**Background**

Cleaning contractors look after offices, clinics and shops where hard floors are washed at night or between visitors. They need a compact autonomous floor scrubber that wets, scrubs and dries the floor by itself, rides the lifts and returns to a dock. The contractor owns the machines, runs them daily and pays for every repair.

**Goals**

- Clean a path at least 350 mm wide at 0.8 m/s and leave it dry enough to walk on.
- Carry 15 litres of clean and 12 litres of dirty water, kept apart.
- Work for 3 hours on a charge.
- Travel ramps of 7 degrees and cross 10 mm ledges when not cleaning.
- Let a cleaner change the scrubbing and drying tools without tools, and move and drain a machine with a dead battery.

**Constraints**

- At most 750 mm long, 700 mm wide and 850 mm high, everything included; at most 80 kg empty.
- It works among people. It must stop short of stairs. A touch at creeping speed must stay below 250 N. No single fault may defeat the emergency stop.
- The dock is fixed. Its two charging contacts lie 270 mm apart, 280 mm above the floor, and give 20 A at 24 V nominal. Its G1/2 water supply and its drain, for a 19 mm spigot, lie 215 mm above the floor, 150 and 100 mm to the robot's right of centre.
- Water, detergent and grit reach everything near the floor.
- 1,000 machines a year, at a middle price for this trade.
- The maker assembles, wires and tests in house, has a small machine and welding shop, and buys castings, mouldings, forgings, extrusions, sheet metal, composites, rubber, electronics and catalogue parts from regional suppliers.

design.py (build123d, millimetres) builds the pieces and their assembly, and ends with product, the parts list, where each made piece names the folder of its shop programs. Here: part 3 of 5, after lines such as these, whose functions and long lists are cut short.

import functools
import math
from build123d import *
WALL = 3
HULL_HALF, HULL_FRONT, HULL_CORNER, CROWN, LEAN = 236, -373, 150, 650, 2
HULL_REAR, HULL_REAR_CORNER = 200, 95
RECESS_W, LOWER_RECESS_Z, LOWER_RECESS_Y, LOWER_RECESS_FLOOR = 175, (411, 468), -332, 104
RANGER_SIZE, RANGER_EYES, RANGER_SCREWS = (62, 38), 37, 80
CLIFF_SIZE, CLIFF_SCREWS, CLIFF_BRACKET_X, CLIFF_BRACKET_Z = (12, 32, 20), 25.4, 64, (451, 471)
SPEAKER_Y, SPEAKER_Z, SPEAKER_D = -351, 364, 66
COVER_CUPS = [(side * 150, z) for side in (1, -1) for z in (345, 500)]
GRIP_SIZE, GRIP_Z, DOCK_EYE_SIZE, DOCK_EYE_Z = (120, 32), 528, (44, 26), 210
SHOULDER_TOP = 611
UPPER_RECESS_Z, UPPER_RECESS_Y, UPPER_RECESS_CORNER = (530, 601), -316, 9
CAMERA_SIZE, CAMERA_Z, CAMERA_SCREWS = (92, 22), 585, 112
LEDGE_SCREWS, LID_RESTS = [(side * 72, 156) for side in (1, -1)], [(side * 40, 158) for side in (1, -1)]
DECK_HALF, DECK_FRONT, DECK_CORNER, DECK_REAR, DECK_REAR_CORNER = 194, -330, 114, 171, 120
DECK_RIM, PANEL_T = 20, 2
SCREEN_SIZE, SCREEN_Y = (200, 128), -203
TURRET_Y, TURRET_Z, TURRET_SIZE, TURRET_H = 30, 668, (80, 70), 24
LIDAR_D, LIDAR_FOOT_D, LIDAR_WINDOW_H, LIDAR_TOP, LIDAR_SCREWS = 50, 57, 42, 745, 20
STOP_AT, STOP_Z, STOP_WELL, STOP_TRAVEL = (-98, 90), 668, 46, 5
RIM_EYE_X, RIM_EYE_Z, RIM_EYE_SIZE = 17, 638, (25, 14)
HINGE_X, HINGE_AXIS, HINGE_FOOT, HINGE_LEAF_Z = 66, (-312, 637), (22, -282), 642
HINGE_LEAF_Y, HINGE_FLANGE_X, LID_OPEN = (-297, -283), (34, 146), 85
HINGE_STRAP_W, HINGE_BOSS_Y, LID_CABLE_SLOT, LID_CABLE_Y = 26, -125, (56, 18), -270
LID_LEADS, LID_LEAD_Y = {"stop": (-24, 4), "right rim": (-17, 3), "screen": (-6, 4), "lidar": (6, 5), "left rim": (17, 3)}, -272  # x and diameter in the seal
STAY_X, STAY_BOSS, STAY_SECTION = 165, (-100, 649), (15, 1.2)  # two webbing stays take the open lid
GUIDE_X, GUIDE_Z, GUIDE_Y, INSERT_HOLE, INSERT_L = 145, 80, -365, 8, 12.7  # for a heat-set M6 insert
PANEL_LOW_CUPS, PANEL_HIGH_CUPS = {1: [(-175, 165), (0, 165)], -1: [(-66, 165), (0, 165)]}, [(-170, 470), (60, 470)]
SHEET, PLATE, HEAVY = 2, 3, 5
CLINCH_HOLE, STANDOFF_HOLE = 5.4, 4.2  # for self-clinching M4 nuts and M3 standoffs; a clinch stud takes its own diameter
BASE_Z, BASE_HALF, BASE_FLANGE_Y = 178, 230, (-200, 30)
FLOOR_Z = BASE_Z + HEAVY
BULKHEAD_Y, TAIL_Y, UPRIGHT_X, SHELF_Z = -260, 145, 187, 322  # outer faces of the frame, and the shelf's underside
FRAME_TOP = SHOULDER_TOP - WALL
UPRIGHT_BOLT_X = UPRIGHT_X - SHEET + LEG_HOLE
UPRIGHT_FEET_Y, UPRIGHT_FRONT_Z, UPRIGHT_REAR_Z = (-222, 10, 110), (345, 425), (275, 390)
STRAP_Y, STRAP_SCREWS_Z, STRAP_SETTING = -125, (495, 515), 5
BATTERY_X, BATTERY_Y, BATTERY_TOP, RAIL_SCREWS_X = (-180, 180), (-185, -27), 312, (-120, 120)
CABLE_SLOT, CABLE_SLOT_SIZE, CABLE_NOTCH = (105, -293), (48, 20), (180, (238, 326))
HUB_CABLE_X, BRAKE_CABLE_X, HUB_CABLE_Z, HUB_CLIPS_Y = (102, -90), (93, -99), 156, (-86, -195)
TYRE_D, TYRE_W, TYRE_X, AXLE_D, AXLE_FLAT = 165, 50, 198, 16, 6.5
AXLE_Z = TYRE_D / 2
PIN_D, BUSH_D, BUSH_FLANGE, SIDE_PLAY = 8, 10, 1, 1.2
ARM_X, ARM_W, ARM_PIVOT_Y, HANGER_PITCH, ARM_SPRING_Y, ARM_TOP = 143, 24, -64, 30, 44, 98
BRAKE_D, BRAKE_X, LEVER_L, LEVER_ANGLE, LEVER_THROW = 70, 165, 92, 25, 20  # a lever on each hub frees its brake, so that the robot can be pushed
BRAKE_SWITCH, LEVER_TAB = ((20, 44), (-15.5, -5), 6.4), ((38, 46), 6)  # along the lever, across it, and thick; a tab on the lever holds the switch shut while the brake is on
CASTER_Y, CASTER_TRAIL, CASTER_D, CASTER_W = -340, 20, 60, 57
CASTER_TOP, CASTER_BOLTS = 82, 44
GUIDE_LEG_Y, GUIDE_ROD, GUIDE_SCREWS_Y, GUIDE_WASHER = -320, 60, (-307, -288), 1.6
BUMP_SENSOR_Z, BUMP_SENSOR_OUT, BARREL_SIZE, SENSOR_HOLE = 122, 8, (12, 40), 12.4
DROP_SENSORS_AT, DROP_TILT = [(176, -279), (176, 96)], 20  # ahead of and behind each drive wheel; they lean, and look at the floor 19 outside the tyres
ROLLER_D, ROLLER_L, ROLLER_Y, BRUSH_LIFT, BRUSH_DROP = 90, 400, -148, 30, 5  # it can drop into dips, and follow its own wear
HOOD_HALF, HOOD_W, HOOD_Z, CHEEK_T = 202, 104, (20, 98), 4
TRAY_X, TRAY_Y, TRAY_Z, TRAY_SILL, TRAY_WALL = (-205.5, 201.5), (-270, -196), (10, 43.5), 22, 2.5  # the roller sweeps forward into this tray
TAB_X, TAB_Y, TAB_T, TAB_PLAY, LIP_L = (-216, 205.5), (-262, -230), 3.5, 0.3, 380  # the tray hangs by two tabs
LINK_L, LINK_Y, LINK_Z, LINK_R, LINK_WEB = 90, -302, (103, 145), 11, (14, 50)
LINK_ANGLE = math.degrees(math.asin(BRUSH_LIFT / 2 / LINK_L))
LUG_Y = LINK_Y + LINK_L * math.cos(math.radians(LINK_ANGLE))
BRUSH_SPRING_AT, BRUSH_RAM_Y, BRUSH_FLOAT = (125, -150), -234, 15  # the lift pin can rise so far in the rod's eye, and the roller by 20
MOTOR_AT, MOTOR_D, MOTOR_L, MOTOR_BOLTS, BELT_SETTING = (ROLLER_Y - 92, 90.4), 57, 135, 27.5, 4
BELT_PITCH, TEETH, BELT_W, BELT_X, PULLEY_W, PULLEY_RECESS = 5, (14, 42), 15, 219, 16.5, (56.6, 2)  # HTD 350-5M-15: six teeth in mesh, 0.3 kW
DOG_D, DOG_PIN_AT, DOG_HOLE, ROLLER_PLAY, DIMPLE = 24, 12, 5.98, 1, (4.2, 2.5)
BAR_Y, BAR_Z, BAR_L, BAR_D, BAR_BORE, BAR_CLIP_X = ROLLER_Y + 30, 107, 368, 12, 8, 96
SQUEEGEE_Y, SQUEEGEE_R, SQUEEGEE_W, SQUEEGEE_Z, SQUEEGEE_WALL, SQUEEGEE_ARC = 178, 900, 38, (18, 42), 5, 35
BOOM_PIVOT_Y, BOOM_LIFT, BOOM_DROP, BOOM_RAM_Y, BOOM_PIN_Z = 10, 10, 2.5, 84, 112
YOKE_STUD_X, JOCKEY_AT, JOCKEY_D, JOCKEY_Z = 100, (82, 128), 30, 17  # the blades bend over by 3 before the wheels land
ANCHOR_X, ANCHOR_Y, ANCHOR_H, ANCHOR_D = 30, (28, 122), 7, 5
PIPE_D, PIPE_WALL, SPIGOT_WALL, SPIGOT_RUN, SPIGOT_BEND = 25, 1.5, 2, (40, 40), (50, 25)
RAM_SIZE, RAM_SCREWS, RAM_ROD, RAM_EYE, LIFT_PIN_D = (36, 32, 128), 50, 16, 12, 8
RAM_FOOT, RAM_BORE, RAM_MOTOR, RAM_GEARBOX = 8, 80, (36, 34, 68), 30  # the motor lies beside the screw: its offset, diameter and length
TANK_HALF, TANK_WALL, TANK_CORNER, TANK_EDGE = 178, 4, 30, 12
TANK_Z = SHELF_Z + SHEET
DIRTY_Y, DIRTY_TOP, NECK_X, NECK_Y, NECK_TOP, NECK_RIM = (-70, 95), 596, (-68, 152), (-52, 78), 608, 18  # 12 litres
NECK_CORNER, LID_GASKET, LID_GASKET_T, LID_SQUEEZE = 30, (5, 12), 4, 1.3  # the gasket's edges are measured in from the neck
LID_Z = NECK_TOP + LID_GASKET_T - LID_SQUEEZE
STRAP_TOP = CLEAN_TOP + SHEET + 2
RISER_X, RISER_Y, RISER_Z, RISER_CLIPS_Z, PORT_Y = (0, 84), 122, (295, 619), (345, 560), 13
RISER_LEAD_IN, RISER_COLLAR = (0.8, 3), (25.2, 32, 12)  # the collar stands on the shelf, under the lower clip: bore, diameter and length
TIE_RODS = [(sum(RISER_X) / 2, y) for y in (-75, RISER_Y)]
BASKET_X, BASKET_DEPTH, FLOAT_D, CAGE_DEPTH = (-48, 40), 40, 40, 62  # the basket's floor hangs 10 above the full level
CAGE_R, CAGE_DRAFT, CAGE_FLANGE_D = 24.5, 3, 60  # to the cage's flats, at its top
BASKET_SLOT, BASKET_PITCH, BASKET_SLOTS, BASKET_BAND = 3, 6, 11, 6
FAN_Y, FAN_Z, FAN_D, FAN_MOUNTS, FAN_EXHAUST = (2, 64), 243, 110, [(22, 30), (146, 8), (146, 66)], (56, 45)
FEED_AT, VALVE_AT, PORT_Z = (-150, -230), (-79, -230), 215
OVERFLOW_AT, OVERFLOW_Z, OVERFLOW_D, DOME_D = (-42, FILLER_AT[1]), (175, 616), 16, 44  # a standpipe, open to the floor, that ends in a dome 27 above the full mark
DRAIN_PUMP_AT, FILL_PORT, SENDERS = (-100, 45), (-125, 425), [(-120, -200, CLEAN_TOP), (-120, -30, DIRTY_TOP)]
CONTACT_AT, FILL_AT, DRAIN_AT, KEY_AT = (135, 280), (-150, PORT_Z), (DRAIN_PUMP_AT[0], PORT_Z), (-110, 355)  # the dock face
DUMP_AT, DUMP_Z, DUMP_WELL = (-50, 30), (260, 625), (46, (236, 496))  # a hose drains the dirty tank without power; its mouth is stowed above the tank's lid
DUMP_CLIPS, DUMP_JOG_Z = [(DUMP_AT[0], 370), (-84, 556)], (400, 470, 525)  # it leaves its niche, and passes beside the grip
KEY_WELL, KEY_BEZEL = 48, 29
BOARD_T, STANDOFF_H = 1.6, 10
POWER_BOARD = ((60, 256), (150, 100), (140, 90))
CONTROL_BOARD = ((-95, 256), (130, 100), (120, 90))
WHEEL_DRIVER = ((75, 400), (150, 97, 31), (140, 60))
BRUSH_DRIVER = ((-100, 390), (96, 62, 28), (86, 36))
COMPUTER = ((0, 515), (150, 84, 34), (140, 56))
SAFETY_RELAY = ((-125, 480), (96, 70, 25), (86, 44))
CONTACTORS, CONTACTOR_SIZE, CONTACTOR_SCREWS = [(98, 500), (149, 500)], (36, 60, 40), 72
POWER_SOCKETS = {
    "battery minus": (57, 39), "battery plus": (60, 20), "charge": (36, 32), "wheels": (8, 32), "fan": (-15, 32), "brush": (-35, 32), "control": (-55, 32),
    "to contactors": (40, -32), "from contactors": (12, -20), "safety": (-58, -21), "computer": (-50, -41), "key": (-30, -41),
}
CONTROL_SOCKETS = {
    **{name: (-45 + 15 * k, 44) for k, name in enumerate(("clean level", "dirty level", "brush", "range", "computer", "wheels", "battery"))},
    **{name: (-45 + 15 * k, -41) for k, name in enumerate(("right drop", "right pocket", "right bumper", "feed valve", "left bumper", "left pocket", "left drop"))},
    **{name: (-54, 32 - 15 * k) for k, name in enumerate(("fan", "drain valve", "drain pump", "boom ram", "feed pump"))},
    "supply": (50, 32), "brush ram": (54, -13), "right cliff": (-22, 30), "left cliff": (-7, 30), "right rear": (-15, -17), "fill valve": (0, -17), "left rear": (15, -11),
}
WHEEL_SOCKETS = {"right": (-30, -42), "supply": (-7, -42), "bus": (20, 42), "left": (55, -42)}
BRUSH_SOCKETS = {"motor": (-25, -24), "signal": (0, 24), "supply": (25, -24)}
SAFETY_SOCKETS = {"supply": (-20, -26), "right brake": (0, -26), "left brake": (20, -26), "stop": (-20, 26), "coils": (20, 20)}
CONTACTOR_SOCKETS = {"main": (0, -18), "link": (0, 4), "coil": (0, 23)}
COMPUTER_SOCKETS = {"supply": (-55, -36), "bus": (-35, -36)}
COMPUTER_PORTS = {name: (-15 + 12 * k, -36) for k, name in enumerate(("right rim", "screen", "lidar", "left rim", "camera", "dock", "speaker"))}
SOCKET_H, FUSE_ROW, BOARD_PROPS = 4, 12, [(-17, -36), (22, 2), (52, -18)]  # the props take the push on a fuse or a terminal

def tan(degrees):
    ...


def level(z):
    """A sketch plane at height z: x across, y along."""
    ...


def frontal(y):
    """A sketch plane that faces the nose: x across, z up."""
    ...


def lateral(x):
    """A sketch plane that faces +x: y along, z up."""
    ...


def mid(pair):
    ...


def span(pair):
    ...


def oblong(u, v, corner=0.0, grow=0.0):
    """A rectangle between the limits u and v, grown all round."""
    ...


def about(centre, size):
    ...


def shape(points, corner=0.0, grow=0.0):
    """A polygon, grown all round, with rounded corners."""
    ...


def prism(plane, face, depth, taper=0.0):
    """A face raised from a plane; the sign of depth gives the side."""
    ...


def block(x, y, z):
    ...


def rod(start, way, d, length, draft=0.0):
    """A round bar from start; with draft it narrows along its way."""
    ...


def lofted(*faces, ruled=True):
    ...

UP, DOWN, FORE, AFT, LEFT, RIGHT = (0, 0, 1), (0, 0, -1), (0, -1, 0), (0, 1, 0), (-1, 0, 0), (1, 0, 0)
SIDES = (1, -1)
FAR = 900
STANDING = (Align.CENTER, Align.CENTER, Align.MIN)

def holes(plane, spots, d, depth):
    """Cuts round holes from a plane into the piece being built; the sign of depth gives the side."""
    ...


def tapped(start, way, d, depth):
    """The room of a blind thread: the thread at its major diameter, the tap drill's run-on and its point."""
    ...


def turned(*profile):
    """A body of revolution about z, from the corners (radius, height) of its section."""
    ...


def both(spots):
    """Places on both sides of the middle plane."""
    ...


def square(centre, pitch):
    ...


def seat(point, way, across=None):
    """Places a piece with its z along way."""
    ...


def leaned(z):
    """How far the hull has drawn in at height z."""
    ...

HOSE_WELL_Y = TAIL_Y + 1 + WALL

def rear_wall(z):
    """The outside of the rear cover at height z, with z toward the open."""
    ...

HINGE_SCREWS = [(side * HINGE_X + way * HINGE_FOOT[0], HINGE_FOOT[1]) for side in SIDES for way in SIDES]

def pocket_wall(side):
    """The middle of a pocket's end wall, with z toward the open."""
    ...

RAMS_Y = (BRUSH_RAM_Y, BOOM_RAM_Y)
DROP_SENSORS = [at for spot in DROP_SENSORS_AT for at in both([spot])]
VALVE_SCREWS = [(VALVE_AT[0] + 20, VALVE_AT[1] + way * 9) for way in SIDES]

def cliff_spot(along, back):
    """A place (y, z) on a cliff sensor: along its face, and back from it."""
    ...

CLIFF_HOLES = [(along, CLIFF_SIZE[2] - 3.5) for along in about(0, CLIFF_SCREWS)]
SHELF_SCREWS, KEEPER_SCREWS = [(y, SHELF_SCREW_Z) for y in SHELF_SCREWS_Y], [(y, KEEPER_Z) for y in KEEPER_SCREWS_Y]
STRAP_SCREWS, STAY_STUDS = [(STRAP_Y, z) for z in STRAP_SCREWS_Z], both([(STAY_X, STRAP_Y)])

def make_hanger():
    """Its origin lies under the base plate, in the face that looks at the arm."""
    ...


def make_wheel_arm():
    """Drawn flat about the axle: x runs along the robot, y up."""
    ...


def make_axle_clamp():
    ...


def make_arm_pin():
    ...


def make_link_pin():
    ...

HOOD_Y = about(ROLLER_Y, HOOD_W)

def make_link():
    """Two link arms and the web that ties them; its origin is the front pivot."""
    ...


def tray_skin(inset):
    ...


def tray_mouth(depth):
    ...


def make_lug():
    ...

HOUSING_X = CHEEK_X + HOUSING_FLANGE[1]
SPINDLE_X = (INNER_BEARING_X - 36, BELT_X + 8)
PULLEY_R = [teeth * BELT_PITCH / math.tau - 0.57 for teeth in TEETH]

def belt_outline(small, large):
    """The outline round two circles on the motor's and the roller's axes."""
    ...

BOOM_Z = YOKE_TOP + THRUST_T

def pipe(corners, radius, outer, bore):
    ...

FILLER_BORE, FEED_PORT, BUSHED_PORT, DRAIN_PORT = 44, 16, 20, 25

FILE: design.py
def make_lid_gasket():
    with BuildPart() as gasket:
        with BuildSketch():
            add(oblong(NECK_X, NECK_Y, NECK_CORNER, -LID_GASKET[0]))
            add(oblong(NECK_X, NECK_Y, NECK_CORNER, -LID_GASKET[1]), mode=Mode.SUBTRACT)
        extrude(amount=LID_GASKET_T)
    return gasket.part


DUCT_W, DUCT_H, GROMMET_D, PORT_D = 42, 30, 29, 26


def make_tank_lid():
    """A stiff plate, drawn down onto two stop nuts that set its gasket's squeeze; two ducts lead from the risers to its ports."""
    (left, right), (front, rear), rod_x = NECK_X, NECK_Y, TIE_RODS[0][0]
    ear, bay = TIE_RODS[0][1] - 16, about(rod_x, span(RISER_X) + DUCT_W + 6)
    corners = [(left, front), (rod_x - 36, front), (rod_x - 18, ear), (rod_x + 18, ear), (rod_x + 36, front), (right, front), (right, rear), (bay[1], rear), (bay[1], RISER_Y + 24), (bay[0], RISER_Y + 24), (bay[0], rear), (left, rear)]
    with BuildPart() as lid:
        extrude(level(LID_Z) * shape(corners, 10), HEAVY)
        holes(level(LID_Z), [(x, PORT_Y) for x in RISER_X], PORT_D, HEAVY)
        holes(level(LID_Z), [(x, RISER_Y) for x in RISER_X], GROMMET_D, HEAVY)
        holes(level(LID_Z), TIE_RODS, 7, HEAVY)
    return lid.part


def duct_skin(inset):
    with BuildPart() as skin:
        with BuildSketch(level(-1)):
            SlotCenterToCenter(RISER_Y - PORT_Y, DUCT_W - 2 * inset, rotation=90)
        extrude(amount=DUCT_H + 1 - inset, taper=2)
        fillet(skin.edges().group_by(Axis.Z)[-1], 12 - inset)
    return skin.part


def make_duct():
    with BuildPart() as duct:
        add(duct_skin(0))
        add(duct_skin(2.5), mode=Mode.SUBTRACT)
        split(bisect_by=level(0), keep=Keep.TOP)
    return duct.part


BASKET_Y = (NECK_Y[0] + NECK_RIM + 0.6, NECK_Y[1] - NECK_RIM - 0.6)


def basket_skin(inset):
    return lofted(level(NECK_TOP - BASKET_DEPTH + inset) * oblong(BASKET_X, BASKET_Y, 12, -inset - 3), level(NECK_TOP + 3) * oblong(BASKET_X, BASKET_Y, 12, -inset))


def make_basket():
    """The water leaves by its floor, and the air by three of its walls; the wall toward the float is the baffle."""
    with BuildPart() as basket:
        add(basket_skin(0))
        extrude(level(NECK_TOP) * oblong(BASKET_X, BASKET_Y, 12, 5), 2)
        add(basket_skin(2), mode=Mode.SUBTRACT)
        split(bisect_by=level(NECK_TOP + 2), keep=Keep.BOTTOM)
        with BuildSketch(level(NECK_TOP - BASKET_DEPTH)), Locations((mid(BASKET_X), mid(BASKET_Y))), GridLocations(BASKET_PITCH, 38, BASKET_SLOTS, 2):
            SlotOverall(32, BASKET_SLOT, rotation=90)
        extrude(amount=2, mode=Mode.SUBTRACT)
        with BuildSketch(level(NECK_TOP - BASKET_BAND)):
            with Locations(*((mid(BASKET_X), y) for y in BASKET_Y)), GridLocations(BASKET_PITCH, 0, BASKET_SLOTS, 1):
                Rectangle(BASKET_SLOT - 0.6, 11)
            with Locations((BASKET_X[0], mid(BASKET_Y))), GridLocations(0, BASKET_PITCH, 1, BASKET_SLOTS):
                Rectangle(11, BASKET_SLOT - 0.6)
        extrude(amount=-BASKET_DEPTH, taper=-0.6, mode=Mode.SUBTRACT)
    return basket.part


def cage_skin(inset):
    with BuildPart() as skin:
        with BuildSketch(level(1)) as sketch:
            RegularPolygon(CAGE_R - inset, 6, major_radius=False, rotation=30)
            fillet(sketch.vertices(), 9 - inset)
        extrude(amount=inset - CAGE_DEPTH - 1, taper=CAGE_DRAFT)
    return skin.part

def cage_windows(wide):
    with BuildSketch(level(-8)) as windows, PolarLocations(FLOAT_D / 2 + 3, 6):
        Rectangle(16, wide)
    return windows.sketch


def make_float_cage():
    """Hangs under the air port; z = 0 is the lid's underside."""
    with BuildPart() as cage:
        add(cage_skin(0))
        extrude(Face(Wire.make_circle(CAGE_FLANGE_D / 2)), -2)
        add(cage_skin(2), mode=Mode.SUBTRACT)
        split(bisect_by=level(0), keep=Keep.BOTTOM)
        extrude(cage_windows(10), -CAGE_DEPTH, taper=-0.6, mode=Mode.SUBTRACT)
    return cage.part


def make_riser():
    (r, length), (drop, lead) = (PIPE_D / 2, span(RISER_Z)), RISER_LEAD_IN
    with BuildPart() as riser:
        revolve(Plane.XZ * shape([(r - PIPE_WALL, 0), (r - drop, 0), (r, lead), (r, length - lead), (r - drop, length), (r - PIPE_WALL, length)]), Axis.Z)
    return riser.part


def make_riser_collar():
    bore, outer, length = RISER_COLLAR
    with BuildPart() as collar:
        Cylinder(outer / 2, length, align=STANDING)
        Hole(bore / 2)
    return collar.part


def make_overflow_pipe():
    with BuildPart() as overflow:
        Cylinder(OVERFLOW_D / 2, span(OVERFLOW_Z), align=STANDING)
        Hole(OVERFLOW_D / 2 - PIPE_WALL)
    return overflow.part


INSULATOR_L, CONTACT_L, CONTACT_THREAD = 40, 16, 9.5


def make_insulator():
    with BuildPart() as insulator:
        revolve(Plane.XZ * shape([(3.3, -1.8), (6.6, -1.8), (7, -1.4), (7, 0), (14, 0), (14, INSULATOR_L), (3.3, INSULATOR_L)]), Axis.Z)
    return insulator.part


def make_contact():
    with BuildPart() as contact:
        Cylinder(12, CONTACT_L, align=STANDING)
        chamfer(contact.edges().group_by(Axis.Z)[-1], 1)
        add(tapped((0, 0, 0), UP, 6, CONTACT_THREAD), mode=Mode.SUBTRACT)
    return contact.part


# ======== Circuit boards


def board(unit, pegs=()):
    """pegs: where the large fuse holders are located."""
    _, size, pitch = unit
    with BuildPart() as part:
        extrude(oblong(about(0, size[0]), about(0, size[1]), 3), BOARD_T)
        holes(level(0), square((0, 0), pitch), 3.2, BOARD_T)
        if pegs:
            holes(level(0), pegs, 2.4, BOARD_T)
    return part.part


def make_power_board():
    return board(POWER_BOARD, [(POWER_SOCKETS[name][0], FUSE_ROW) for name in ("charge", "wheels")])


def make_control_board():
    return board(CONTROL_BOARD)


# ======== Standard parts


def hexagon(across_flats, z0, z1):
    with BuildPart() as part:
        with BuildSketch(level(z0)):
            RegularPolygon(across_flats / 2, 6, major_radius=False)
        extrude(amount=z1 - z0)
    return part.part


def shank(d, length):
    return [(0, -length), (0.38 * d, -length), (d / 2, 0.12 * d - length), (d / 2, 0)]


def button_screw(d, length):  # ISO 7380
    head, high = {4: 7.6, 5: 9.5, 6: 10.5}[d] / 2, 0.55 * d
    return turned(*shank(d, length), (head, 0), (head, 0.15 * high), (0.8 * head, 0.6 * high), (0.41 * head, high), (0, high)) - hexagon(0.6 * d, 0.4 * high, high)


def cap_screw(d, length):  # ISO 4762
    head = {3: 5.5, 4: 7, 5: 8.5, 6: 10}[d] / 2
    return turned(*shank(d, length), (head, 0), (head, 0.9 * d), (0.9 * head, d), (0, d)) - hexagon(0.8 * d, d / 2, d)


def tapping_screw(d, length):
    return turned((0, -length), (0.1 * d, -length), (d / 2, 0.8 * d - length), (d / 2, 0), (0.95 * d, 0), (0.95 * d, 0.45 * d), (0.62 * d, 0.83 * d), (0, 0.83 * d))


def sleeve(bore, outer, z0, z1):
    return turned((bore / 2, z0), (outer / 2, z0), (outer / 2, z1), (bore / 2, z1))


def nut(d, across_flats, high, collar=0.0):
    body = hexagon(across_flats, 0, high) + (rod((0, 0, high), UP, 0.92 * across_flats, collar) if collar else None)
    return body - rod((0, 0, 0), UP, d, high + collar)


def stud(d, length):  # self-clinching; z = 0 is the sheet's far face
    return turned((0, 0), (d / 2, 0), (d / 2, length - 0.12 * d), (0.38 * d, length), (0, length))


def shoulder_screw(d, length, thread, reach, head, high):  # ISO 7379; the shoulder ends at z = 0
    return stack((thread, -reach, 0), (d, 0, length), (head, length, length + high)) - hexagon(d / 2, length + 2, length + high)


def dowel(d, length):  # ISO 2338
    return turned((0, 0), (0.4 * d, 0), (d / 2, 0.1 * d), (d / 2, length - 0.1 * d), (0.4 * d, length), (0, length))


def e_clip():  # DIN 6799 6
    return sleeve(6, 12, 0, 0.7) - block((0, 7), (-2.6, 2.6), (0, 1))


def flanged_bush(length):
    return turned((PIN_D / 2 + 0.03, -length), (BUSH_D / 2 + 0.025, -length), (BUSH_D / 2 + 0.025, 0), (7.5, 0), (7.5, BUSH_FLANGE), (PIN_D / 2 + 0.03, BUSH_FLANGE))


def stack(*steps, bore=0):
    """A turned part from its diameters, each with the heights that it spans."""
    profile = [corner for d, z0, z1 in steps for corner in ((d / 2, z0), (d / 2, z1))]
    return turned((bore / 2, steps[0][1]), *profile, (bore / 2, steps[-1][2]))


# ======== Bought units, but for the sensors, the stop button and the caster's wheels

TYRE_FACES = about(TYRE_X, TYRE_W)
RIM_D, AXLE_END = 128, ARM_X - ARM_W / 2 - 3


def hub_stator():
    """z runs along the axle from the robot's middle; the flat looks down."""
    start, collar, brake = AXLE_END, ARM_X + ARM_W / 2, (BRAKE_X, TYRE_FACES[0] - 2.5)
    axle = stack((AXLE_D, start, collar), (22, collar, brake[0]), (BRAKE_D, *brake), (22, brake[1], TYRE_X - 13), (110, TYRE_X - 13, TYRE_X + 13), (AXLE_D, TYRE_X + 13, TYRE_FACES[1] - 5))
    return axle - block((-20, 20), (-20, -AXLE_FLAT), (start, collar))


def brake_lever():
    along, across = LEVER_TAB
    with BuildPart() as lever:
        with BuildSketch(level(BRAKE_X + 0.5)):
            Circle(BRAKE_D / 2 + 4)
            add(oblong((0, LEVER_L), about(0, 14), 6))
            Circle(BRAKE_D / 2 + 0.05, mode=Mode.SUBTRACT)
        extrude(amount=3)
        extrude(level(BRAKE_X + 0.5) * oblong(along, about(0, across)), -BRAKE_SWITCH[2])
    return lever.part


def brake_switch():
    """On the brake's inboard face: y runs along the lever, and the lever's tab holds the plunger in."""
    along, across, thick = BRAKE_SWITCH
    return block(about(0, thick), along, across) + rod((0, along[1] - 3, across[1]), UP, 3, -across[1] - LEVER_TAB[1] / 2)


def hub_rotor():
    inner, outer = TYRE_FACES
    shell = turned((11.05, inner - 2), (24, inner - 2), (30, inner + 3), (RIM_D / 2, inner + 3), (RIM_D / 2, outer - 3), (30, outer - 3), (24, outer), (0, outer))
    return shell - stack((22.1, inner - 2, TYRE_X - 13.1), (112, TYRE_X - 13.1, TYRE_X + 13.1), (AXLE_D + 0.1, TYRE_X + 13.1, outer - 4))


def tyre():
    with BuildPart() as part:
        with BuildSketch(Plane.XZ) as section:
            add(oblong((RIM_D / 2, TYRE_D / 2), TYRE_FACES))
            fillet(section.vertices().group_by(Axis.X)[-1], 9)
            with Locations((TYRE_D / 2, TYRE_X)), GridLocations(0, 10, 1, 3):
                Rectangle(4, 2.5, mode=Mode.SUBTRACT)
        revolve(axis=Axis.Z)
    return part.part


def caster_plate():
    with BuildPart() as plate:
        extrude(level(CASTER_TOP) * oblong(about(0, 58), about(0, 58), 5), -4)
        add(rod((0, 0, CASTER_TOP - 4), DOWN, 44, 6))
        add(rod((0, 0, CASTER_TOP - 10), UP, 14.1, 8), mode=Mode.SUBTRACT)
        holes(level(CASTER_TOP), square((0, 0), (CASTER_BOLTS, CASTER_BOLTS)), 6.6, -4)
    return plate.part


def caster_fork():
    crown, axle = CASTER_TOP - 10.1, CASTER_D / 2
    with BuildPart() as fork:
        add(stack((46, crown - 6, crown), (14, crown, crown + 7)))
        extrude(lateral(0) * shape([(-16, crown - 2), (CASTER_TRAIL - 9, axle - 9), (CASTER_TRAIL + 10, axle - 9), (CASTER_TRAIL + 2, crown - 2)], 1.5), 4, both=True)
        half = CASTER_W / 2
        add(seat((0, CASTER_TRAIL, axle), RIGHT) * stack((15, -half - 2, 1 - half), (8, 1 - half, half - 1), (15, half - 1, half + 2)))
    return fork.part


def wheel(d, width, bore):
    with BuildPart() as part:
        with BuildSketch(Plane.XZ) as section:
            add(oblong((bore / 2, d / 2), about(0, width)))
            fillet(section.vertices().group_by(Axis.X)[-1], width / 5)
        revolve(axis=Axis.Z)
    return part.part


def jockey_fork():
    top = SQUEEGEE_Z[1]
    with BuildPart() as fork:
        extrude(lateral(0) * shape([(-6, JOCKEY_Z - 5), (6, JOCKEY_Z - 5), (11, top), (-11, top)]), 8.5, both=True)
        add(block((-6.2, 6.2), (-20, 20), (0, JOCKEY_Z + JOCKEY_D / 2 + 3)), mode=Mode.SUBTRACT)
        add(rod((-8, 0, JOCKEY_Z), RIGHT, 5, 16))
        add(rod((0, 0, top), UP, 8, 14))
    return fork.part


def spring_anchor():
    return stack((3, -PLATE, 0), (9, 0, 3), (ANCHOR_D, 3, 17), (7, 17, 20))


def ram_case():
    (wide, deep, high), (offset, can, length) = RAM_SIZE, RAM_MOTOR
    with BuildPart() as case:
        extrude(oblong(about(0, RAM_SCREWS + 12), about(0, deep), 4), RAM_FOOT)
        extrude(oblong(about(0, wide), about(0, deep), 8), high)
        extrude(level(high) * oblong((-wide / 2, offset + wide / 2), about(0, can + 2), 8), -RAM_GEARBOX)
        add(rod((offset, 0, high - RAM_GEARBOX), DOWN, can, length))
        holes(level(0), [(0, 0)], RAM_ROD + 0.1, RAM_BORE)
        holes(level(0), [(x, 0) for x in about(0, RAM_SCREWS)], 5, RAM_FOOT)
    return case.part


def ram_rod():
    flats = [block((side * RAM_EYE / 2, side * RAM_ROD), about(0, RAM_ROD), (-10, 10)) for side in SIDES]
    return rod((0, 0, -10), UP, RAM_ROD, 110).cut(rod((-RAM_ROD, 0, 0), RIGHT, LIFT_PIN_D + 0.05, 2 * RAM_ROD), *flats)


def slotted_rod():
    """Its long eye only lifts: the floor can push the pin up in it."""
    flats = [block((side * (RAM_EYE / 2 - 0.2), side * RAM_ROD), about(0, RAM_ROD), (-10, BRUSH_FLOAT + 10)) for side in SIDES]
    eye = lateral(-RAM_ROD) * Pos(0, BRUSH_FLOAT / 2) * SlotCenterToCenter(BRUSH_FLOAT, LIFT_PIN_D + 0.1, rotation=90)
    return rod((0, 0, -10), UP, RAM_ROD, 110).cut(extrude(eye, 2 * RAM_ROD), *flats)


def brush_motor():
    with BuildPart() as motor:
        add(rod((0, 0, 0), DOWN, MOTOR_D, MOTOR_L))
        add(rod((0, 0, 0), UP, 25, 2))
        add(seat((0, 0, 0), UP) * stack((32, -90, -14), (8.1, -14, 2)), mode=Mode.SUBTRACT)
        holes(level(0), square((0, 0), (MOTOR_BOLTS, MOTOR_BOLTS)), 4, -8)
    return motor.part


MOTOR_FLAT = 3.5


def brush_rotor():
    return stack((31, -89.9, -14.1), (8, -14.1, 25)) - block((-4, 4), (-4, -MOTOR_FLAT), (4, 25))


PULLEY_HALF = PULLEY_W / 2


def pulley(teeth, tip, bore, flanged):
    """An HTD 5M pulley about the belt's middle plane, with one M4 set screw sunk below its teeth. The large one is hollowed over the housing's screws."""
    with BuildPart() as part:
        with BuildSketch():
            Circle(tip)
            with PolarLocations(tip - 0.5, teeth, 180 / teeth):
                Circle(1.55, mode=Mode.SUBTRACT)
        extrude(amount=PULLEY_HALF, both=True)
        if flanged:
            add([rod((0, 0, side * PULLEY_HALF), (0, 0, side), 2 * tip + 4, 1) for side in SIDES])
        else:
            holes(level(-PULLEY_HALF), [(0, 0)], *PULLEY_RECESS)
            add(rod((0, 0, 0), DOWN, 16, BELT_X - HOUSING_X))
        holes(level(-20), [(0, 0)], bore, 40)
        add(rod((0, 0, 0), RIGHT, 4, tip + 1), mode=Mode.SUBTRACT)
    return part.part


def belt():
    with BuildPart() as part:
        with BuildSketch():
            add(belt_outline(*(r + 1.7 for r in PULLEY_R)))
            add(belt_outline(*PULLEY_R), mode=Mode.SUBTRACT)
        extrude(amount=BELT_W / 2, both=True)
    return part.part


def roller():
    """Rows of nylon tufts on a core; the +z end has the slotted drive socket."""
    half, socket = ROLLER_L / 2, SPINDLE_X[0] - ROLLER_PLAY
    with BuildPart() as part:
        with BuildSketch():
            Circle(ROLLER_D / 2)
            with PolarLocations(ROLLER_D / 2 - 5, 18, 10):
                Trapezoid(9, 24, 80, rotation=90, mode=Mode.SUBTRACT)
        extrude(amount=half, both=True)
        add(stack((40.2, -half, 24 - half)), mode=Mode.SUBTRACT)
        add(stack((DOG_D + 0.2, socket, socket + 26.5), (40, socket + 26.5, half)), mode=Mode.SUBTRACT)
        add(block((-3.05, 3.05), (-19.5, 19.5), (socket + 6, socket + 27)), mode=Mode.SUBTRACT)
    return part.part


def ramp_lip():
    """Clips over the tray's sill, and trails on the floor just ahead of the roller."""
    back, top, foot = TRAY_Y[1] + 1, TRAY_SILL + 1.5, TRAY_SILL - 7
    section = [(back - 5.4, foot), (back, foot), (back, top - 3), (ROLLER_Y - 26, 1), (ROLLER_Y - 23, 1), (back, top), (back - 5.4, top)]
    wall = tray_skin(0).cut(tray_skin(TRAY_WALL), tray_mouth(10))
    return prism(lateral(-LIP_L / 2), shape(section), LIP_L) - wall


def splash_skirt():
    """Clips onto the hood's rear wall."""
    (inner, outer), hem = (HOOD_Y[1] - SHEET, HOOD_Y[1]), HOOD_Z[0]
    across = about(0, ROLLER_L)
    return block(across, (inner - 1.5, outer + 1.5), (hem - 1.5, hem + 8)) + block(across, (inner, outer), (3, hem)) - block(across, (inner, outer), (hem, hem + 8))


BAR_RISE, BAR_STUD = BAR_Z - HOOD_Z[1], 9


def bar_clip():
    """z = 0 is the hood's top; the pipe runs along x."""
    body = rod((-5, 0, BAR_RISE), RIGHT, BAR_D + 4, 10) + block((-5, 5), (-5, 5), (0, BAR_RISE)) + rod((0, 0, 0), DOWN, 4, BAR_STUD)
    return body - rod((-5, 0, BAR_RISE), RIGHT, BAR_D, 10) - block((-5, 5), (-4.5, 4.5), (BAR_RISE, 3 * BAR_RISE))


BARB = {6: 6.4, 8: 8.5, 19: 20.1}  # a hose's bore, and the barb that stretches it


GROMMET_BORE, GROMMET_STEM, GROMMET_LIP = 15, 15.6, 2


def barb_elbow(port, stem, height, barb):
    """Its stem goes into a wall along -z, and its barb points to +x."""
    body = stack((port, -stem, 0), (port + 4, 0, height + barb / 2 + 2)) + rod((0, 0, height), RIGHT, barb, 24)
    return body - rod((0, 0, -stem), UP, barb - 2, stem + height + 2) - rod((0, 0, height), RIGHT, barb - 2, 24)


def grommet(hole, wall, bore, bead):
    """z = 0 is the wall's underside, behind which the bead springs out."""
    return stack((hole + 2 * bead, -GROMMET_LIP, 0), (hole, 0, wall), (hole + 5, wall, wall + GROMMET_LIP), bore=bore)


def slot_grommet():
    with BuildPart() as part:
        for z, high, grow in ((-1.5, 1.5, 2), (0, HEAVY, 0), (HEAVY, 1.5, 2)):
            with BuildSketch(level(z)):
                SlotOverall(*(size + grow for size in CABLE_SLOT_SIZE))
                SlotOverall(*(size - 4 for size in CABLE_SLOT_SIZE), mode=Mode.SUBTRACT)
            extrude(amount=high)
    return part.part


SEAL_TOP = SHOULDER_TOP + 4


def cable_seal():
    """Split, with a tight hole for each lead to the lid; its head stands above any puddle on the ledge."""
    with BuildPart() as part:
        for low, high, grow in ((FRAME_TOP - 2, FRAME_TOP, 2), (FRAME_TOP, SHOULDER_TOP, 0), (SHOULDER_TOP, SEAL_TOP, 5)):
            with BuildSketch(level(low)), Locations((0, LID_CABLE_Y)):
                SlotOverall(*(size + grow for size in LID_CABLE_SLOT))
            extrude(amount=high - low)
        for x, d in LID_LEADS.values():
            holes(level(SEAL_TOP), [(x, LID_LEAD_Y)], d, -10)
    return part.part


def edge_strip():
    """About the middle of the sheet's edge, which looks to +x."""
    high = about(0, span(CABLE_NOTCH[1]) - 2)
    return block((-4, 1.2), about(0, SHEET + 2.4), high) - block((-4, 0), about(0, SHEET), high)


def cable_clip():
    drop = BASE_Z - HUB_CABLE_Z
    body = stack((8, 4 - drop, 0), (4, 0, HEAVY)) + rod((0, -4, -drop), AFT, 11.5, 8)
    return body - rod((0, -5, -drop), AFT, 7, 10) - block((-2.5, 2.5), (-5, 5), (-drop - 7, -drop))


def level_sender():
    """z = 0 is the top of the tank."""
    return stack((14, -245, -220), (8, -220, -8), (GROMMET_STEM, -8, GROMMET_LIP), (24, GROMMET_LIP, 7))


def tank_connector(port, barb):
    """It ends flush with the tank's floor."""
    return stack((port, -TANK_WALL, 0), (port + 8, 0, 4), (barb, 4, 28), bore=barb - 2.5)


STRAINER_RIM, STRAINER_BORE = 1.5, FILLER_BORE - 3


def strainer():
    """Its soft collar grips in the filler neck, z = 0; the mesh in its windows is not drawn."""
    body = stack((FILLER_BORE - 2, -80, -12), (FILLER_BORE + 0.6, -12, 0), (56, 0, STRAINER_RIM)) - stack((FILLER_BORE - 5, -78, -10), (STRAINER_BORE, -10, STRAINER_RIM))
    return body.cut(*(Rot(0, 0, turn) * block((-30, 30), (-7, 7), (-74, -18)) for turn in (0, 60, 120)))


def filter_sock():
    """Slips over the float cage; the mesh in its windows is not drawn."""
    return cage_skin(-2.5).cut(cage_skin(0), block((-FAR, FAR), (-FAR, FAR), (-2, FAR)), extrude(cage_windows(14), 12 - CAGE_DEPTH))


def plug(bore, outer):
    """Its stem goes into a pipe along -z."""
    return stack((bore, -bore / 2 - 2, 0), (outer, 0, outer / 2))


def pump(size, high, foot, barb, reach):
    """The inlet points up and the outlet to +x; foot holds the places of its screws."""
    with BuildPart() as part:
        add(stack((size, 0, 0.55 * high), (size - 8, 0.55 * high, high), (barb, high, high + 20)))
        with BuildSketch():
            SlotCenterPoint((0, 0), foot[0], 13)
        extrude(amount=3)
        add(rod((0, 0, PORT_Z - FLOOR_Z), RIGHT, barb, reach))
        add(rod((0, 0, PORT_Z - FLOOR_Z), RIGHT, barb - 2.5, reach), mode=Mode.SUBTRACT)
        add(rod((0, 0, PORT_Z - FLOOR_Z - 2), UP, barb - 2.5, high), mode=Mode.SUBTRACT)
        holes(level(0), foot, 4.5, 3)
    return part.part


def feed_valve():
    port = PORT_Z - FLOOR_Z
    with BuildPart() as valve:
        extrude(oblong((-13, 13), (-13, 13), 3), 62)
        extrude(oblong((-13, 26), (-14, 14), 3), 3)
        add([rod((0, 0, port), LEFT, BARB[6], 29), rod((0, 0, 0), DOWN, BARB[6], 18)])
        add([rod((2, 0, port), LEFT, 3.5, 31), rod((0, 0, port), DOWN, 3.5, port + 18)], mode=Mode.SUBTRACT)
        holes(level(0), [(x - VALVE_AT[0], y - VALVE_AT[1]) for x, y in VALVE_SCREWS], 4.5, 3)
    return valve.part


G_HALF = 20.96  # ISO 228 G1/2


def dock_valve(barb, bore, *nose):
    """z = 0 is the inner face of the tail plate; y is up."""
    body = block((-20, 20), (-20, 20), (-30, 0)) + rod((0, 20, -15), AFT, 26, 24) + stack((barb, -49, 0), *nose)
    return body - rod((0, 0, -49), UP, bore, 110)


def key_switch():
    return stack((19, -32, -14), (22, -14, 0), (KEY_BEZEL, 0, 14)) - block((-1.2, 1.2), (-5, 5), (6, 14))


def fan():
    """About the axis of its inlet; y points backward."""
    (front, back), floor = FAN_Y, FLOOR_Z + 15 - FAN_Z
    spots = [(x - RISER_X[1], y) for x, y in FAN_MOUNTS]
    exhaust = (FAN_EXHAUST[0] - RISER_X[1], FAN_EXHAUST[1], 0)
    with BuildPart() as part:
        add(seat((0, 0, 0), AFT) * stack((76, front, front + 24), (FAN_D, front + 24, back), (PIPE_D, back, back + 22)))
        add(rod(exhaust, DOWN, 30, FAN_Z - BASE_Z + 16))
        extrude(level(floor) * shape([(-69, 23), (-30, 2), (69, 1), (69, 73), (40, 73), (-69, 37)], 4), 3)
        add(seat((0, 0, 0), AFT) * stack((FAN_D - 8, front + 28, back - 4), (PIPE_D - 3, back - 4, back + 22)), mode=Mode.SUBTRACT)
        add(rod(exhaust, DOWN, 25, FAN_Z - BASE_Z + 16), mode=Mode.SUBTRACT)
        holes(level(floor), spots, 4.5, 3)
    return part.part


def bobbin():
    return stack((4, -6, 0), (15, 0, 15)) - rod((0, 0, 15), DOWN, 4, 6.5)


CLIP_REACH = TAIL_Y - SHEET - RISER_Y
DUMP_Y = HOSE_WELL_Y + CLIP_REACH


def pipe_clip():
    body = stack((PIPE_D + 6, -8, 8)) + block((-9, 9), (0, CLIP_REACH), (-8, 8))
    return body - rod((0, 0, -8), UP, PIPE_D, 16) - block((-9, 9), (-20, 0), (-8, 8)) - rod((0, CLIP_REACH, 0), FORE, 4, 7)


def dump_clip_seats():
    """The feet of the dump hose's clips, with y into the cover: one in the niche, one on the leaning wall."""
    (low_x, low_z), (high_x, high_z) = DUMP_CLIPS
    return [Pos(low_x, HOSE_WELL_Y, low_z) * Rot(0, 0, 180), Pos(high_x, HULL_REAR - leaned(high_z), high_z) * Rot(LEAN, 0, 180)]


def off_wall(x, z):
    """A place on the dump hose, where it runs up the rear cover."""
    return rear_wall(z).from_local_coords((-x, 0, CLIP_REACH))


def dump_hose():
    (x, _), (high_x, _), (leave, out, past) = *DUMP_CLIPS, DUMP_JOG_Z
    along_wall = [off_wall(x, out), off_wall(high_x, past), off_wall(high_x, DUMP_Z[1])]
    return pipe([(*DUMP_AT, TANK_Z - 8), (*DUMP_AT, DUMP_Z[0]), (x, DUMP_Y, DUMP_Z[0]), (x, DUMP_Y, leave), *along_wall], 35, 25, 19)


def grip():
    """z = 0 is the outside of the rear cover; the fingers hook behind the ledge at its top."""
    across, high = (about(0, size) for size in GRIP_SIZE)
    with BuildPart() as part:
        extrude(oblong(across, high, 4, 6), 2)
        extrude(oblong(across, high, 4), -30)
        extrude(level(-3) * oblong(across, high, 4, -2.5), -24.5, mode=Mode.SUBTRACT)
        extrude(level(2) * oblong(across, (high[0], high[1] - 6), 4, -2.5), -5, mode=Mode.SUBTRACT)
    return part.part


def dock_camera():
    """z = 0 is the outside of the rear cover, behind which its flange lies."""
    across, high = (about(0, size) for size in DOCK_EYE_SIZE)
    with BuildPart() as part:
        extrude(level(0.5) * oblong(across, high, 4), -20)
        extrude(level(-WALL) * oblong(across, high, 4, 5), -2)
        holes(level(0.5), both([(10, 0)]), 11, -1)
    return part.part


def cliff_sensor():
    """Lies on its side: x runs along its face, and y back from it."""
    thick, long, deep = CLIFF_SIZE
    with BuildPart() as part:
        extrude(oblong(about(0, long), (0, deep), 1.5), thick)
        holes(level(0), CLIFF_HOLES, 3.2, thick)
    return part.part


def battery():
    with BuildPart() as part:
        extrude(level(FLOOR_Z + 4) * oblong(BATTERY_X, BATTERY_Y, 6), BATTERY_TOP - FLOOR_Z - 4)
        for y in (BATTERY_Y[0] + 22, BATTERY_Y[1] - 22):  # runners
            add(block((BATTERY_X[0] + 6, BATTERY_X[1] - 6), about(y, 12), (FLOOR_Z, FLOOR_Z + 4)))
        extrude(lateral(BATTERY_X[1]) * oblong((-150, -100), (272, 298), 8), -16, mode=Mode.SUBTRACT)  # grip
        extrude(lateral(BATTERY_X[1]) * oblong(about(BATTERY_PLUG[0], 26), about(BATTERY_PLUG[1], 22), 3), 4)
    return part.part


BATTERY_PLUG = (-60, 290)


def socket_blocks(deep, sockets, wide=14):
    return [prism(level(deep), oblong(about(x, wide), about(y, 9), 2), SOCKET_H) for x, y in sockets.values()]


def contactor():
    wide, high, deep = CONTACTOR_SIZE
    with BuildPart() as part:
        extrude(oblong(about(0, wide - 12), about(0, CONTACTOR_SCREWS + 12), 5), 3.5)
        extrude(oblong(about(0, wide), about(0, high), 5), deep - SOCKET_H)
        holes(level(0), [(0, y) for y in about(0, CONTACTOR_SCREWS)], 4.5, 3.5)
        add(socket_blocks(deep - SOCKET_H, CONTACTOR_SOCKETS))
    return part.part


def cased_unit(unit, sockets, ports=None, finned=True):
    """A driver, relay or computer with two mounting flanges, and keyed sockets and narrow ports on its face."""
    _, (wide, high, deep), pitch = unit
    with BuildPart() as part:
        extrude(oblong(about(0, wide), about(0, high), 3), 3.5)
        extrude(oblong(about(0, wide - 22), about(0, high), 3), deep)
        if finned:
            with BuildSketch(level(deep)), GridLocations(8, 0, int((wide - 34) / 8), 1):
                Rectangle(4, high - 24)
            extrude(amount=-5, mode=Mode.SUBTRACT)
        holes(level(0), square((0, 0), pitch), 4.5, 3.5)
        add(socket_blocks(deep, sockets) + socket_blocks(deep, ports or {}, 9))
    return part.part


def pocket_sensor():
    return prism(level(0), oblong(about(0, 24), about(0, 31), 3), 3)


def rim_sensor():
    with BuildPart() as part:
        extrude(oblong(about(0, RIM_EYE_SIZE[0]), about(0, RIM_EYE_SIZE[1]), 4), -11)
        holes(level(0), [(0, 0)], 8, -1)
    return part.part


def eared_sensor(face, depth, pitch):
    """Its face stands in a bezel's window, and two ears lie on the bezel's bosses, 11 behind z = 0."""
    with BuildPart() as part:
        extrude(level(1) * face, -depth)
        extrude(level(-11) * oblong(about(0, pitch + 9), about(0, 14), 3), -2)
        holes(level(-11), [(x, 0) for x in about(0, pitch)], 3.2, -2)
    return part.part


CAMERA_LENSES = ((-37, 9), (-16, 7), (8, 6), (37, 9))


def depth_camera():
    body = eared_sensor(oblong(about(0, CAMERA_SIZE[0]), about(0, CAMERA_SIZE[1]), CAMERA_SIZE[1] / 2 - 0.1), 21, CAMERA_SCREWS)
    return body.cut(*(rod((x, 0, 1), DOWN, d, 1.5) for x, d in CAMERA_LENSES))


def ranger():
    body = eared_sensor(oblong(about(0, RANGER_SIZE[0]), about(0, RANGER_SIZE[1]), 4), 20, RANGER_SCREWS)
    return body.cut(*(rod((x, 2, 1), DOWN, 16, 6) for x in about(0, RANGER_EYES)))


def speaker():
    return turned((0, -4), (SPEAKER_D / 2 - 5, 0), (SPEAKER_D / 2, 0), (SPEAKER_D / 2, -3), (17, -13), (17, -22), (0, -22))


def screen():
    wide, high = SCREEN_SIZE
    return prism(level(0), oblong(about(0, wide), about(0, high), 6), PANEL_T) + prism(level(0), oblong(about(0, wide), about(0, high), 16, -11), -9)


LIDAR_WINDOW_Z = (TURRET_H, TURRET_H + LIDAR_WINDOW_H)


def lidar_body():
    low, high = LIDAR_WINDOW_Z
    body = stack((LIDAR_FOOT_D, 0, low), (LIDAR_D - 6, low, high), (LIDAR_D, high, LIDAR_TOP - TURRET_Z))
    return body.cut(*(rod((x, 0, 0), UP, 3, 8) for x in about(0, 2 * LIDAR_SCREWS)))


def stop_body():
    return stack((19, -42, -14), (22, -14, 0), (29, 0, 7)) - rod((0, 0, 7), DOWN, 14.1, 16)


def stop_cap():
    return turned((0, -3), (7, -3), (7, 12), (17, 12), (18, 14), (18, 21), (15, 23), (0, 24))


HINGE_CHEEK = (14, 18)


def hinge_foot():
    """About the middle of the hinge's axis."""
    ledge, (across, along) = SHOULDER_TOP - HINGE_AXIS[1], (HINGE_FOOT[0], HINGE_FOOT[1] - HINGE_AXIS[0])
    with BuildPart() as foot:
        extrude(level(ledge) * oblong(about(0, 2 * across + 14), (18, along + 7), 2), 2.5)
        for side in SIDES:
            cheek = shape([(-4.5, -4.5), (18, -4.5), (18, ledge + 1), (27, ledge + 1), (27, 4.5), (-4.5, 4.5)], 3.5)
            add(prism(lateral(side * HINGE_CHEEK[0]), cheek, side * span(HINGE_CHEEK)))
        add(rod((-HINGE_CHEEK[0], 0, 0), RIGHT, 6, 2 * HINGE_CHEEK[0]))
        holes(level(ledge), [(side * across, along) for side in SIDES], 4.5, 2.5)
    return foot.part


LEAF_TOP = HINGE_LEAF_Z - PLATE - HINGE_AXIS[1]


def hinge_leaf():
    half, top = HINGE_CHEEK[0] - 0.1, LEAF_TOP
    leaf = rod((-half, 0, 0), RIGHT, 12, 2 * half) + block((-half, half), (0, 36), (top - 4, top)) - rod((-half, 0, 0), RIGHT, 6, 2 * half)
    return leaf.cut(*(rod((0, y - HINGE_AXIS[0], top), DOWN, 4, 4) for y in HINGE_LEAF_Y))


STAY_OPEN = Vector(HINGE_AXIS) + (Vector(STAY_BOSS) - Vector(HINGE_AXIS)).rotate(Axis.Z, LID_OPEN)
STAY_L, STAY_EYE = round((STAY_OPEN - Vector(STRAP_Y, STRAP_TOP)).length), 1


def lid_stay():
    """Folded, as it lies under the shut lid, with an eyelet at each end."""
    (wide, thick), (y, z) = STAY_SECTION, STAY_BOSS
    radius = (z - STRAP_TOP) / 2
    turn = (STAY_L - math.pi * (radius - thick / 2) + y + STRAP_Y) / 2
    with BuildPart() as stay:
        with BuildSketch(lateral(0)):
            with Locations((turn, z - radius)):
                Circle(radius)
                Circle(radius - thick, mode=Mode.SUBTRACT)
            add(oblong((turn, FAR), (0, FAR)), mode=Mode.INTERSECT)
            add([oblong((STRAP_Y - 10, turn), (STRAP_TOP, STRAP_TOP + thick)), oblong((y - 10, turn), (z - thick, z))])
        extrude(amount=wide / 2, both=True)
        for at, way in (((0, STRAP_Y, STRAP_TOP), UP), ((0, y, z), DOWN)):
            add(rod(at, way, 12, thick + STAY_EYE))
            add(rod(at, way, 4.5, thick + STAY_EYE), mode=Mode.SUBTRACT)
    return stay.part


def cable_lug():
    return prism(level(0), oblong((-6, 6), (-18, 6), 4), 1) - rod((0, 0, 0), UP, 6.4, 1) + block((-3.5, 3.5), (-22, -12), (0, 7))


# ======== Harness

BEND = 3.6  # radius of every bend, in diameters


def cable(d, *stretches, finish="black rubber"):
    """Each stretch is a body and the corners of the way that it holds; the way is free from one body to the next."""
    corners = [(body, Vector(point)) for body, *points in stretches for point in points]
    ways = [(b - a).normalized() for (_, a), (_, b) in zip(corners, corners[1:])]
    through = [(*corners[0], ways[0])]
    for (body, corner), before, after in zip(corners[1:], ways, ways[1:]):
        half, radius = before.get_angle(after) / 2, BEND * d
        if half < 0.5:
            through.append((body, corner, after))
        else:
            crest = corner + (after - before).normalized() * radius * (1 / math.cos(math.radians(half)) - 1)
            through += [(body, corner - before * radius * tan(half), before), (body, crest, (before + after).normalized()), (body, corner + after * radius * tan(half), after)]
    through.append((*corners[-1], ways[-1]))
    return {"d": d, "finish": finish, "through": [[body, [round(v, 2) for v in at], [round(v, 4) for v in way]] for body, at, way in through if body]}


def sockets(unit, spots, height):
    """Where the leads meet a board or unit on the bulkhead."""
    return {name: (unit[0][0] + x, BULKHEAD_Y - height, unit[0][1] + z) for name, (x, z) in spots.items()}


POWER, CONTROL = (sockets(unit, spots, STANDOFF_H + BOARD_T) for unit, spots in ((POWER_BOARD, POWER_SOCKETS), (CONTROL_BOARD, CONTROL_SOCKETS)))

WHEELS, BRUSH, BRAIN, SAFETY = (
    sockets(unit, spots, unit[1][2] + SOCKET_H) for unit, spots in ((WHEEL_DRIVER, WHEEL_SOCKETS), (BRUSH_DRIVER, BRUSH_SOCKETS), (COMPUTER, COMPUTER_SOCKETS | COMPUTER_PORTS), (SAFETY_RELAY, SAFETY_SOCKETS))
)
FIRST_BREAK, SECOND_BREAK = (sockets([at], CONTACTOR_SOCKETS, CONTACTOR_SIZE[2]) for at in CONTACTORS)


def beside(socket, up):
    return socket[0], socket[1], socket[2] + up


def run(start, *moves):
    """The corners of a way from start: each move is a new corner, or the axis and the coordinate to which the way goes next."""
    corners = [tuple(start)]
    for move in moves:
        if isinstance(move, str):
            for step in move.split():
                corners.append(tuple(float(step[1:]) if axis == step[0] else at for axis, at in zip("xyz", corners[-1])))
        else:
            corners.append(tuple(move))
    return corners


def flanking(x, y, z):
    return {"left": (x, y, z), "right": (-x, y, z)}


def over_computer(port):
    """The way from a port up over the computer's face."""
    x = BRAIN[port][0]
    return run(BRAIN[port], "y-318 z505", (x, -300, 560))


def to_seal(name):
    x = LID_LEADS[name][0]
    return [*over_computer(name), (x, LID_LEAD_Y, 580), (x, LID_LEAD_Y, SEAL_TOP)]


def lid_loop(name, side, z):
    """A lead's free loop across the lid's hinge, level at height z: it is a third longer than the open lid needs."""
    x = LID_LEADS[name][0]
    return ("chassis", (x, LID_LEAD_Y, z)), (None, (x, -234, z), (side * 97, -240, z), (side * 104, -298, z), (side * 142, -298, z)), ("lid", (side * 142, -278, z))


def moved(place, point):
    return tuple(round(v, 2) for v in (place * Pos(point)).position)


# The brake switches, and the middles of the leaning drop sensors, with z up their barrels
BRAKE_SEATS = [Pos(side * (BRAKE_X - BRAKE_SWITCH[2] / 2), 0, AXLE_Z) * Rot(LEVER_ANGLE, 0, 0) for side in SIDES]
DROP_SEATS = [Pos(x, y, BASE_Z + HEAVY / 2) * Rot(0, 0, 0 if x > 0 else 180) * Rot(0, -DROP_TILT, 0) for x, y in DROP_SENSORS]
BUMP_SENSOR_Y = GUIDE_LEG_Y - BUMP_SENSOR_OUT + BARREL_SIZE[1] / 2

# Where the leads leave the bought units
AXLES, LUGS = flanking(AXLE_END, 0, AXLE_Z), flanking(CONTACT_AT[0] + 22, TAIL_Y - SHEET - 11.5, CONTACT_AT[1])
DROPS, REAR_DROPS, DROP_TAILS, REAR_TAILS = (flanking(*moved(at, (0, 0, BARREL_SIZE[1] / 2 + tail))) for tail in (0, 21) for at in DROP_SEATS[::2])
BRAKES, BRAKE_TAILS = (flanking(*moved(BRAKE_SEATS[0], (0, mid(BRAKE_SWITCH[0]), BRAKE_SWITCH[1][0] - tail))) for tail in (0, 14))
BUMPS, CLIFFS = flanking(GUIDE_X, BUMP_SENSOR_Y + BARREL_SIZE[1] / 2, BUMP_SENSOR_Z), flanking(CLIFF_BRACKET_X + CLIFF_SIZE[0] / 2, *cliff_spot(CLIFF_SIZE[1] / 2, 11))
CLIFF_TAILS = flanking(CLIFFS["left"][0], *cliff_spot(CLIFF_SIZE[1] / 2 + 7, 11))
POCKETS, RIMS = flanking(*pocket_wall(1).origin), flanking(RIM_EYE_X, DECK_FRONT + 12.2, RIM_EYE_Z)
LEADS = {
    **{f"battery {pole}": (BATTERY_X[1] + 4, BATTERY_PLUG[0] - 5, BATTERY_PLUG[1] + up) for pole, up in (("minus", 5), ("plus", -5))},
    "battery bus": (BATTERY_X[1] + 4, BATTERY_PLUG[0] + 7, BATTERY_PLUG[1]), "key": (KEY_AT[0], TAIL_Y - 24, KEY_AT[1] + 9.5),
    "fan": (RISER_X[1] + 38, FAN_Y[0] + 12, FAN_Z), "fan signal": (RISER_X[1] - 38, FAN_Y[0] + 12, FAN_Z), "brush motor": (HOOD_HALF - MOTOR_L + 8, MOTOR_AT[0] - MOTOR_D / 2, MOTOR_AT[1] + BRUSH_LIFT),
    "feed pump": (FEED_AT[0] + 16, FEED_AT[1], FLOOR_Z + 52), "feed valve": (*VALVE_AT, FLOOR_Z + 62),
    "drain pump": (DRAIN_PUMP_AT[0] - 24, DRAIN_PUMP_AT[1], FLOOR_Z + 57), **{name: (x, TAIL_Y - SHEET - 15, z + 44) for name, (x, z) in (("drain valve", DRAIN_AT), ("fill valve", FILL_AT))},
    "brush ram": (RAM_MOTOR[0] + RAM_SIZE[0] / 2, BRUSH_RAM_Y, 290), "boom ram": (-RAM_SIZE[0] / 2, BOOM_RAM_Y, 290), "dock": (DOCK_EYE_SIZE[0] / 2, 182, DOCK_EYE_Z),
    **{name: (x - 12, y, z + 4.5) for name, (x, y, z) in zip(("clean level", "dirty level"), SENDERS)},
    "range": (-20, LOWER_RECESS_Y + 19, mid(LOWER_RECESS_Z)), "speaker": (-10, SPEAKER_Y + 22, SPEAKER_Z), "camera": (BRAIN["camera"][0], UPPER_RECESS_Y + 13, CAMERA_Z - CAMERA_SIZE[1] / 2),
    "lidar": (0, TURRET_Y, TURRET_Z), "screen": (-84, SCREEN_Y, 648), "stop": (STOP_AT[0], STOP_AT[1] - 9.5, STOP_Z - 28),
}


# ======== Places. The robot stands with brush and squeegee raised.

RAISED = Pos(0, 0, BRUSH_LIFT)
LINK_PIVOTS = [(LINK_Y, z) for z in LINK_Z] + [(LUG_Y, z + BRUSH_LIFT / 2) for z in LINK_Z]
LONG_PINS = LINK_PIVOTS + [(BOOM_PIVOT_Y, AXLE_Z)]
ARM_PINS = [(side, y) for side in SIDES for y in (ARM_PIVOT_Y, ARM_PIVOT_Y + HANGER_PITCH)]


def pin_height(pivot, ram_y, above, angle):
    """The height of a lift pin that lies so far above the line of an arm at that angle."""
    return pivot[1] + (ram_y - pivot[0]) * tan(angle) + above / math.cos(math.radians(angle))


LINK_DROP = math.degrees(math.asin((BRUSH_LIFT / 2 + BRUSH_DROP) / LINK_L))
# The lift pins: raised, with the tool on the floor, and lowest
BRUSH_PIN = [pin_height((LINK_Y, LINK_Z[1]), BRUSH_RAM_Y, 0, angle) for angle in (LINK_ANGLE, -LINK_ANGLE, -LINK_DROP)]
BOOM_PIN = [pin_height((BOOM_PIVOT_Y, AXLE_Z), BOOM_RAM_Y, BOOM_PIN_Z - AXLE_Z, angle) for angle in (BOOM_LIFT, 0, -BOOM_DROP)]
HOOK_Z = BOOM_Z + PLATE + ANCHOR_H
FLOAT_Z = LID_Z - CAGE_DEPTH + 2 + FLOAT_D / 2
FLOAT_RISE = LID_Z - math.sqrt(FLOAT_D**2 - PORT_D**2) / 2 - FLOAT_Z
TIE_TOP, TIE_L = SHELF_Z + 313, 320
TAIL_INSIDE = TAIL_Y - SHEET


def on(plane, spots, way=1):
    """Places on a plane, with z along its normal, or against it."""
    return [plane.location * Pos(*spot) * Rot(90 - 90 * way, 0, 0) for spot in spots]


def flanks(x, spots):
    """Places on both sides of the robot, with z outward."""
    return [seat((side * x, y, z), (side, 0, 0), (0, side, 0)) for side in SIDES for y, z in spots]


def inside(side, x, spots):
    """Places on one side of the robot, with z inward."""
    return on(lateral(side * x), spots, -side)


CLINCH_NUTS = {
    "Bulkhead-1": on(level(FRAME_TOP - SHEET), HINGE_SCREWS, -1),
    "Tail plate-1": on(level(FRAME_TOP - SHEET), LEDGE_SCREWS, -1) + on(frontal(TAIL_INSIDE), COVER_CUPS),
    "Shelf-1": [at for side in SIDES for at in inside(side, UPRIGHT_X - 2 * SHEET, SHELF_SCREWS)],
    "Tank strap-1": [at for side in SIDES for at in inside(side, UPRIGHT_X - 2 * SHEET, STRAP_SCREWS)],
    **{
        name: inside(side, UPRIGHT_X - SHEET, PANEL_HIGH_CUPS + KEEPER_SCREWS)
        + on(frontal(BULKHEAD_Y + 2 * SHEET), [(side * UPRIGHT_BOLT_X, z) for z in UPRIGHT_FRONT_Z], -1)
        + on(frontal(TAIL_INSIDE - SHEET), [(side * UPRIGHT_BOLT_X, z) for z in UPRIGHT_REAR_Z])
        for side, name in zip(SIDES, ("Left upright-1", "Right upright-1"))
    },
}
GUIDES, WEDGE_SEAT = both([(GUIDE_X, GUIDE_Z)]), HEAVY / 2 / math.cos(math.radians(DROP_TILT))
WEDGES = [at * Rot(0, turn, 0) * Pos(0, 0, WEDGE_SEAT) for at in DROP_SEATS for turn in (0, 180)]
LIFT_PINS = [(y, pin[0]) for y, pin in zip(RAMS_Y, (BRUSH_PIN, BOOM_PIN))]


if __name__ == "__main__":
    m4x6, m4x8, m4x10, m5x8, m5x10 = (button_screw(*size) for size in ((4, 6), (4, 8), (4, 10), (5, 8), (5, 10)))
    m4x35, m3x8, m6x16, m6x20 = (cap_screw(*size) for size in ((4, 35), (3, 8), (6, 16), (6, 20)))
    m4_lock, m5_lock, m6_lock, m8_lock = (nut(*size) for size in ((4, 7, 3.2, 1.8), (5, 8, 4.7, 1.5), (6, 10, 5.2, 1.8), (8, 13, 6.8, 2.4)))
    m4_stud, m5_stud, m6_stud, clinch_nut = stud(4, 12), stud(5, 15), stud(6, 18), stack((CLINCH_HOLE, -0.9, 0), (7.9, 0, 2), bore=4)
    sensor_screw, clip, short_bush, long_bush = tapping_screw(2.9, 9.5), e_clip(), flanged_bush(PLATE), flanged_bush(8.5)
    m6_nut, m12_nut, m22_nut, backnut = nut(6, 10, 5.2), nut(12, 17, 4), nut(22, 27, 5), nut(G_HALF, 26, 6)
    inner_ring, outer_ring = sleeve(12, 17.1, 0, 8), sleeve(17.2, 28, 0, 8)
    hanger, wheel_arm, axle_clamp, arm_pin, link_pin, link, lug = make_hanger(), make_wheel_arm(), make_axle_clamp(), make_arm_pin(), make_link_pin(), make_link(), make_lug()
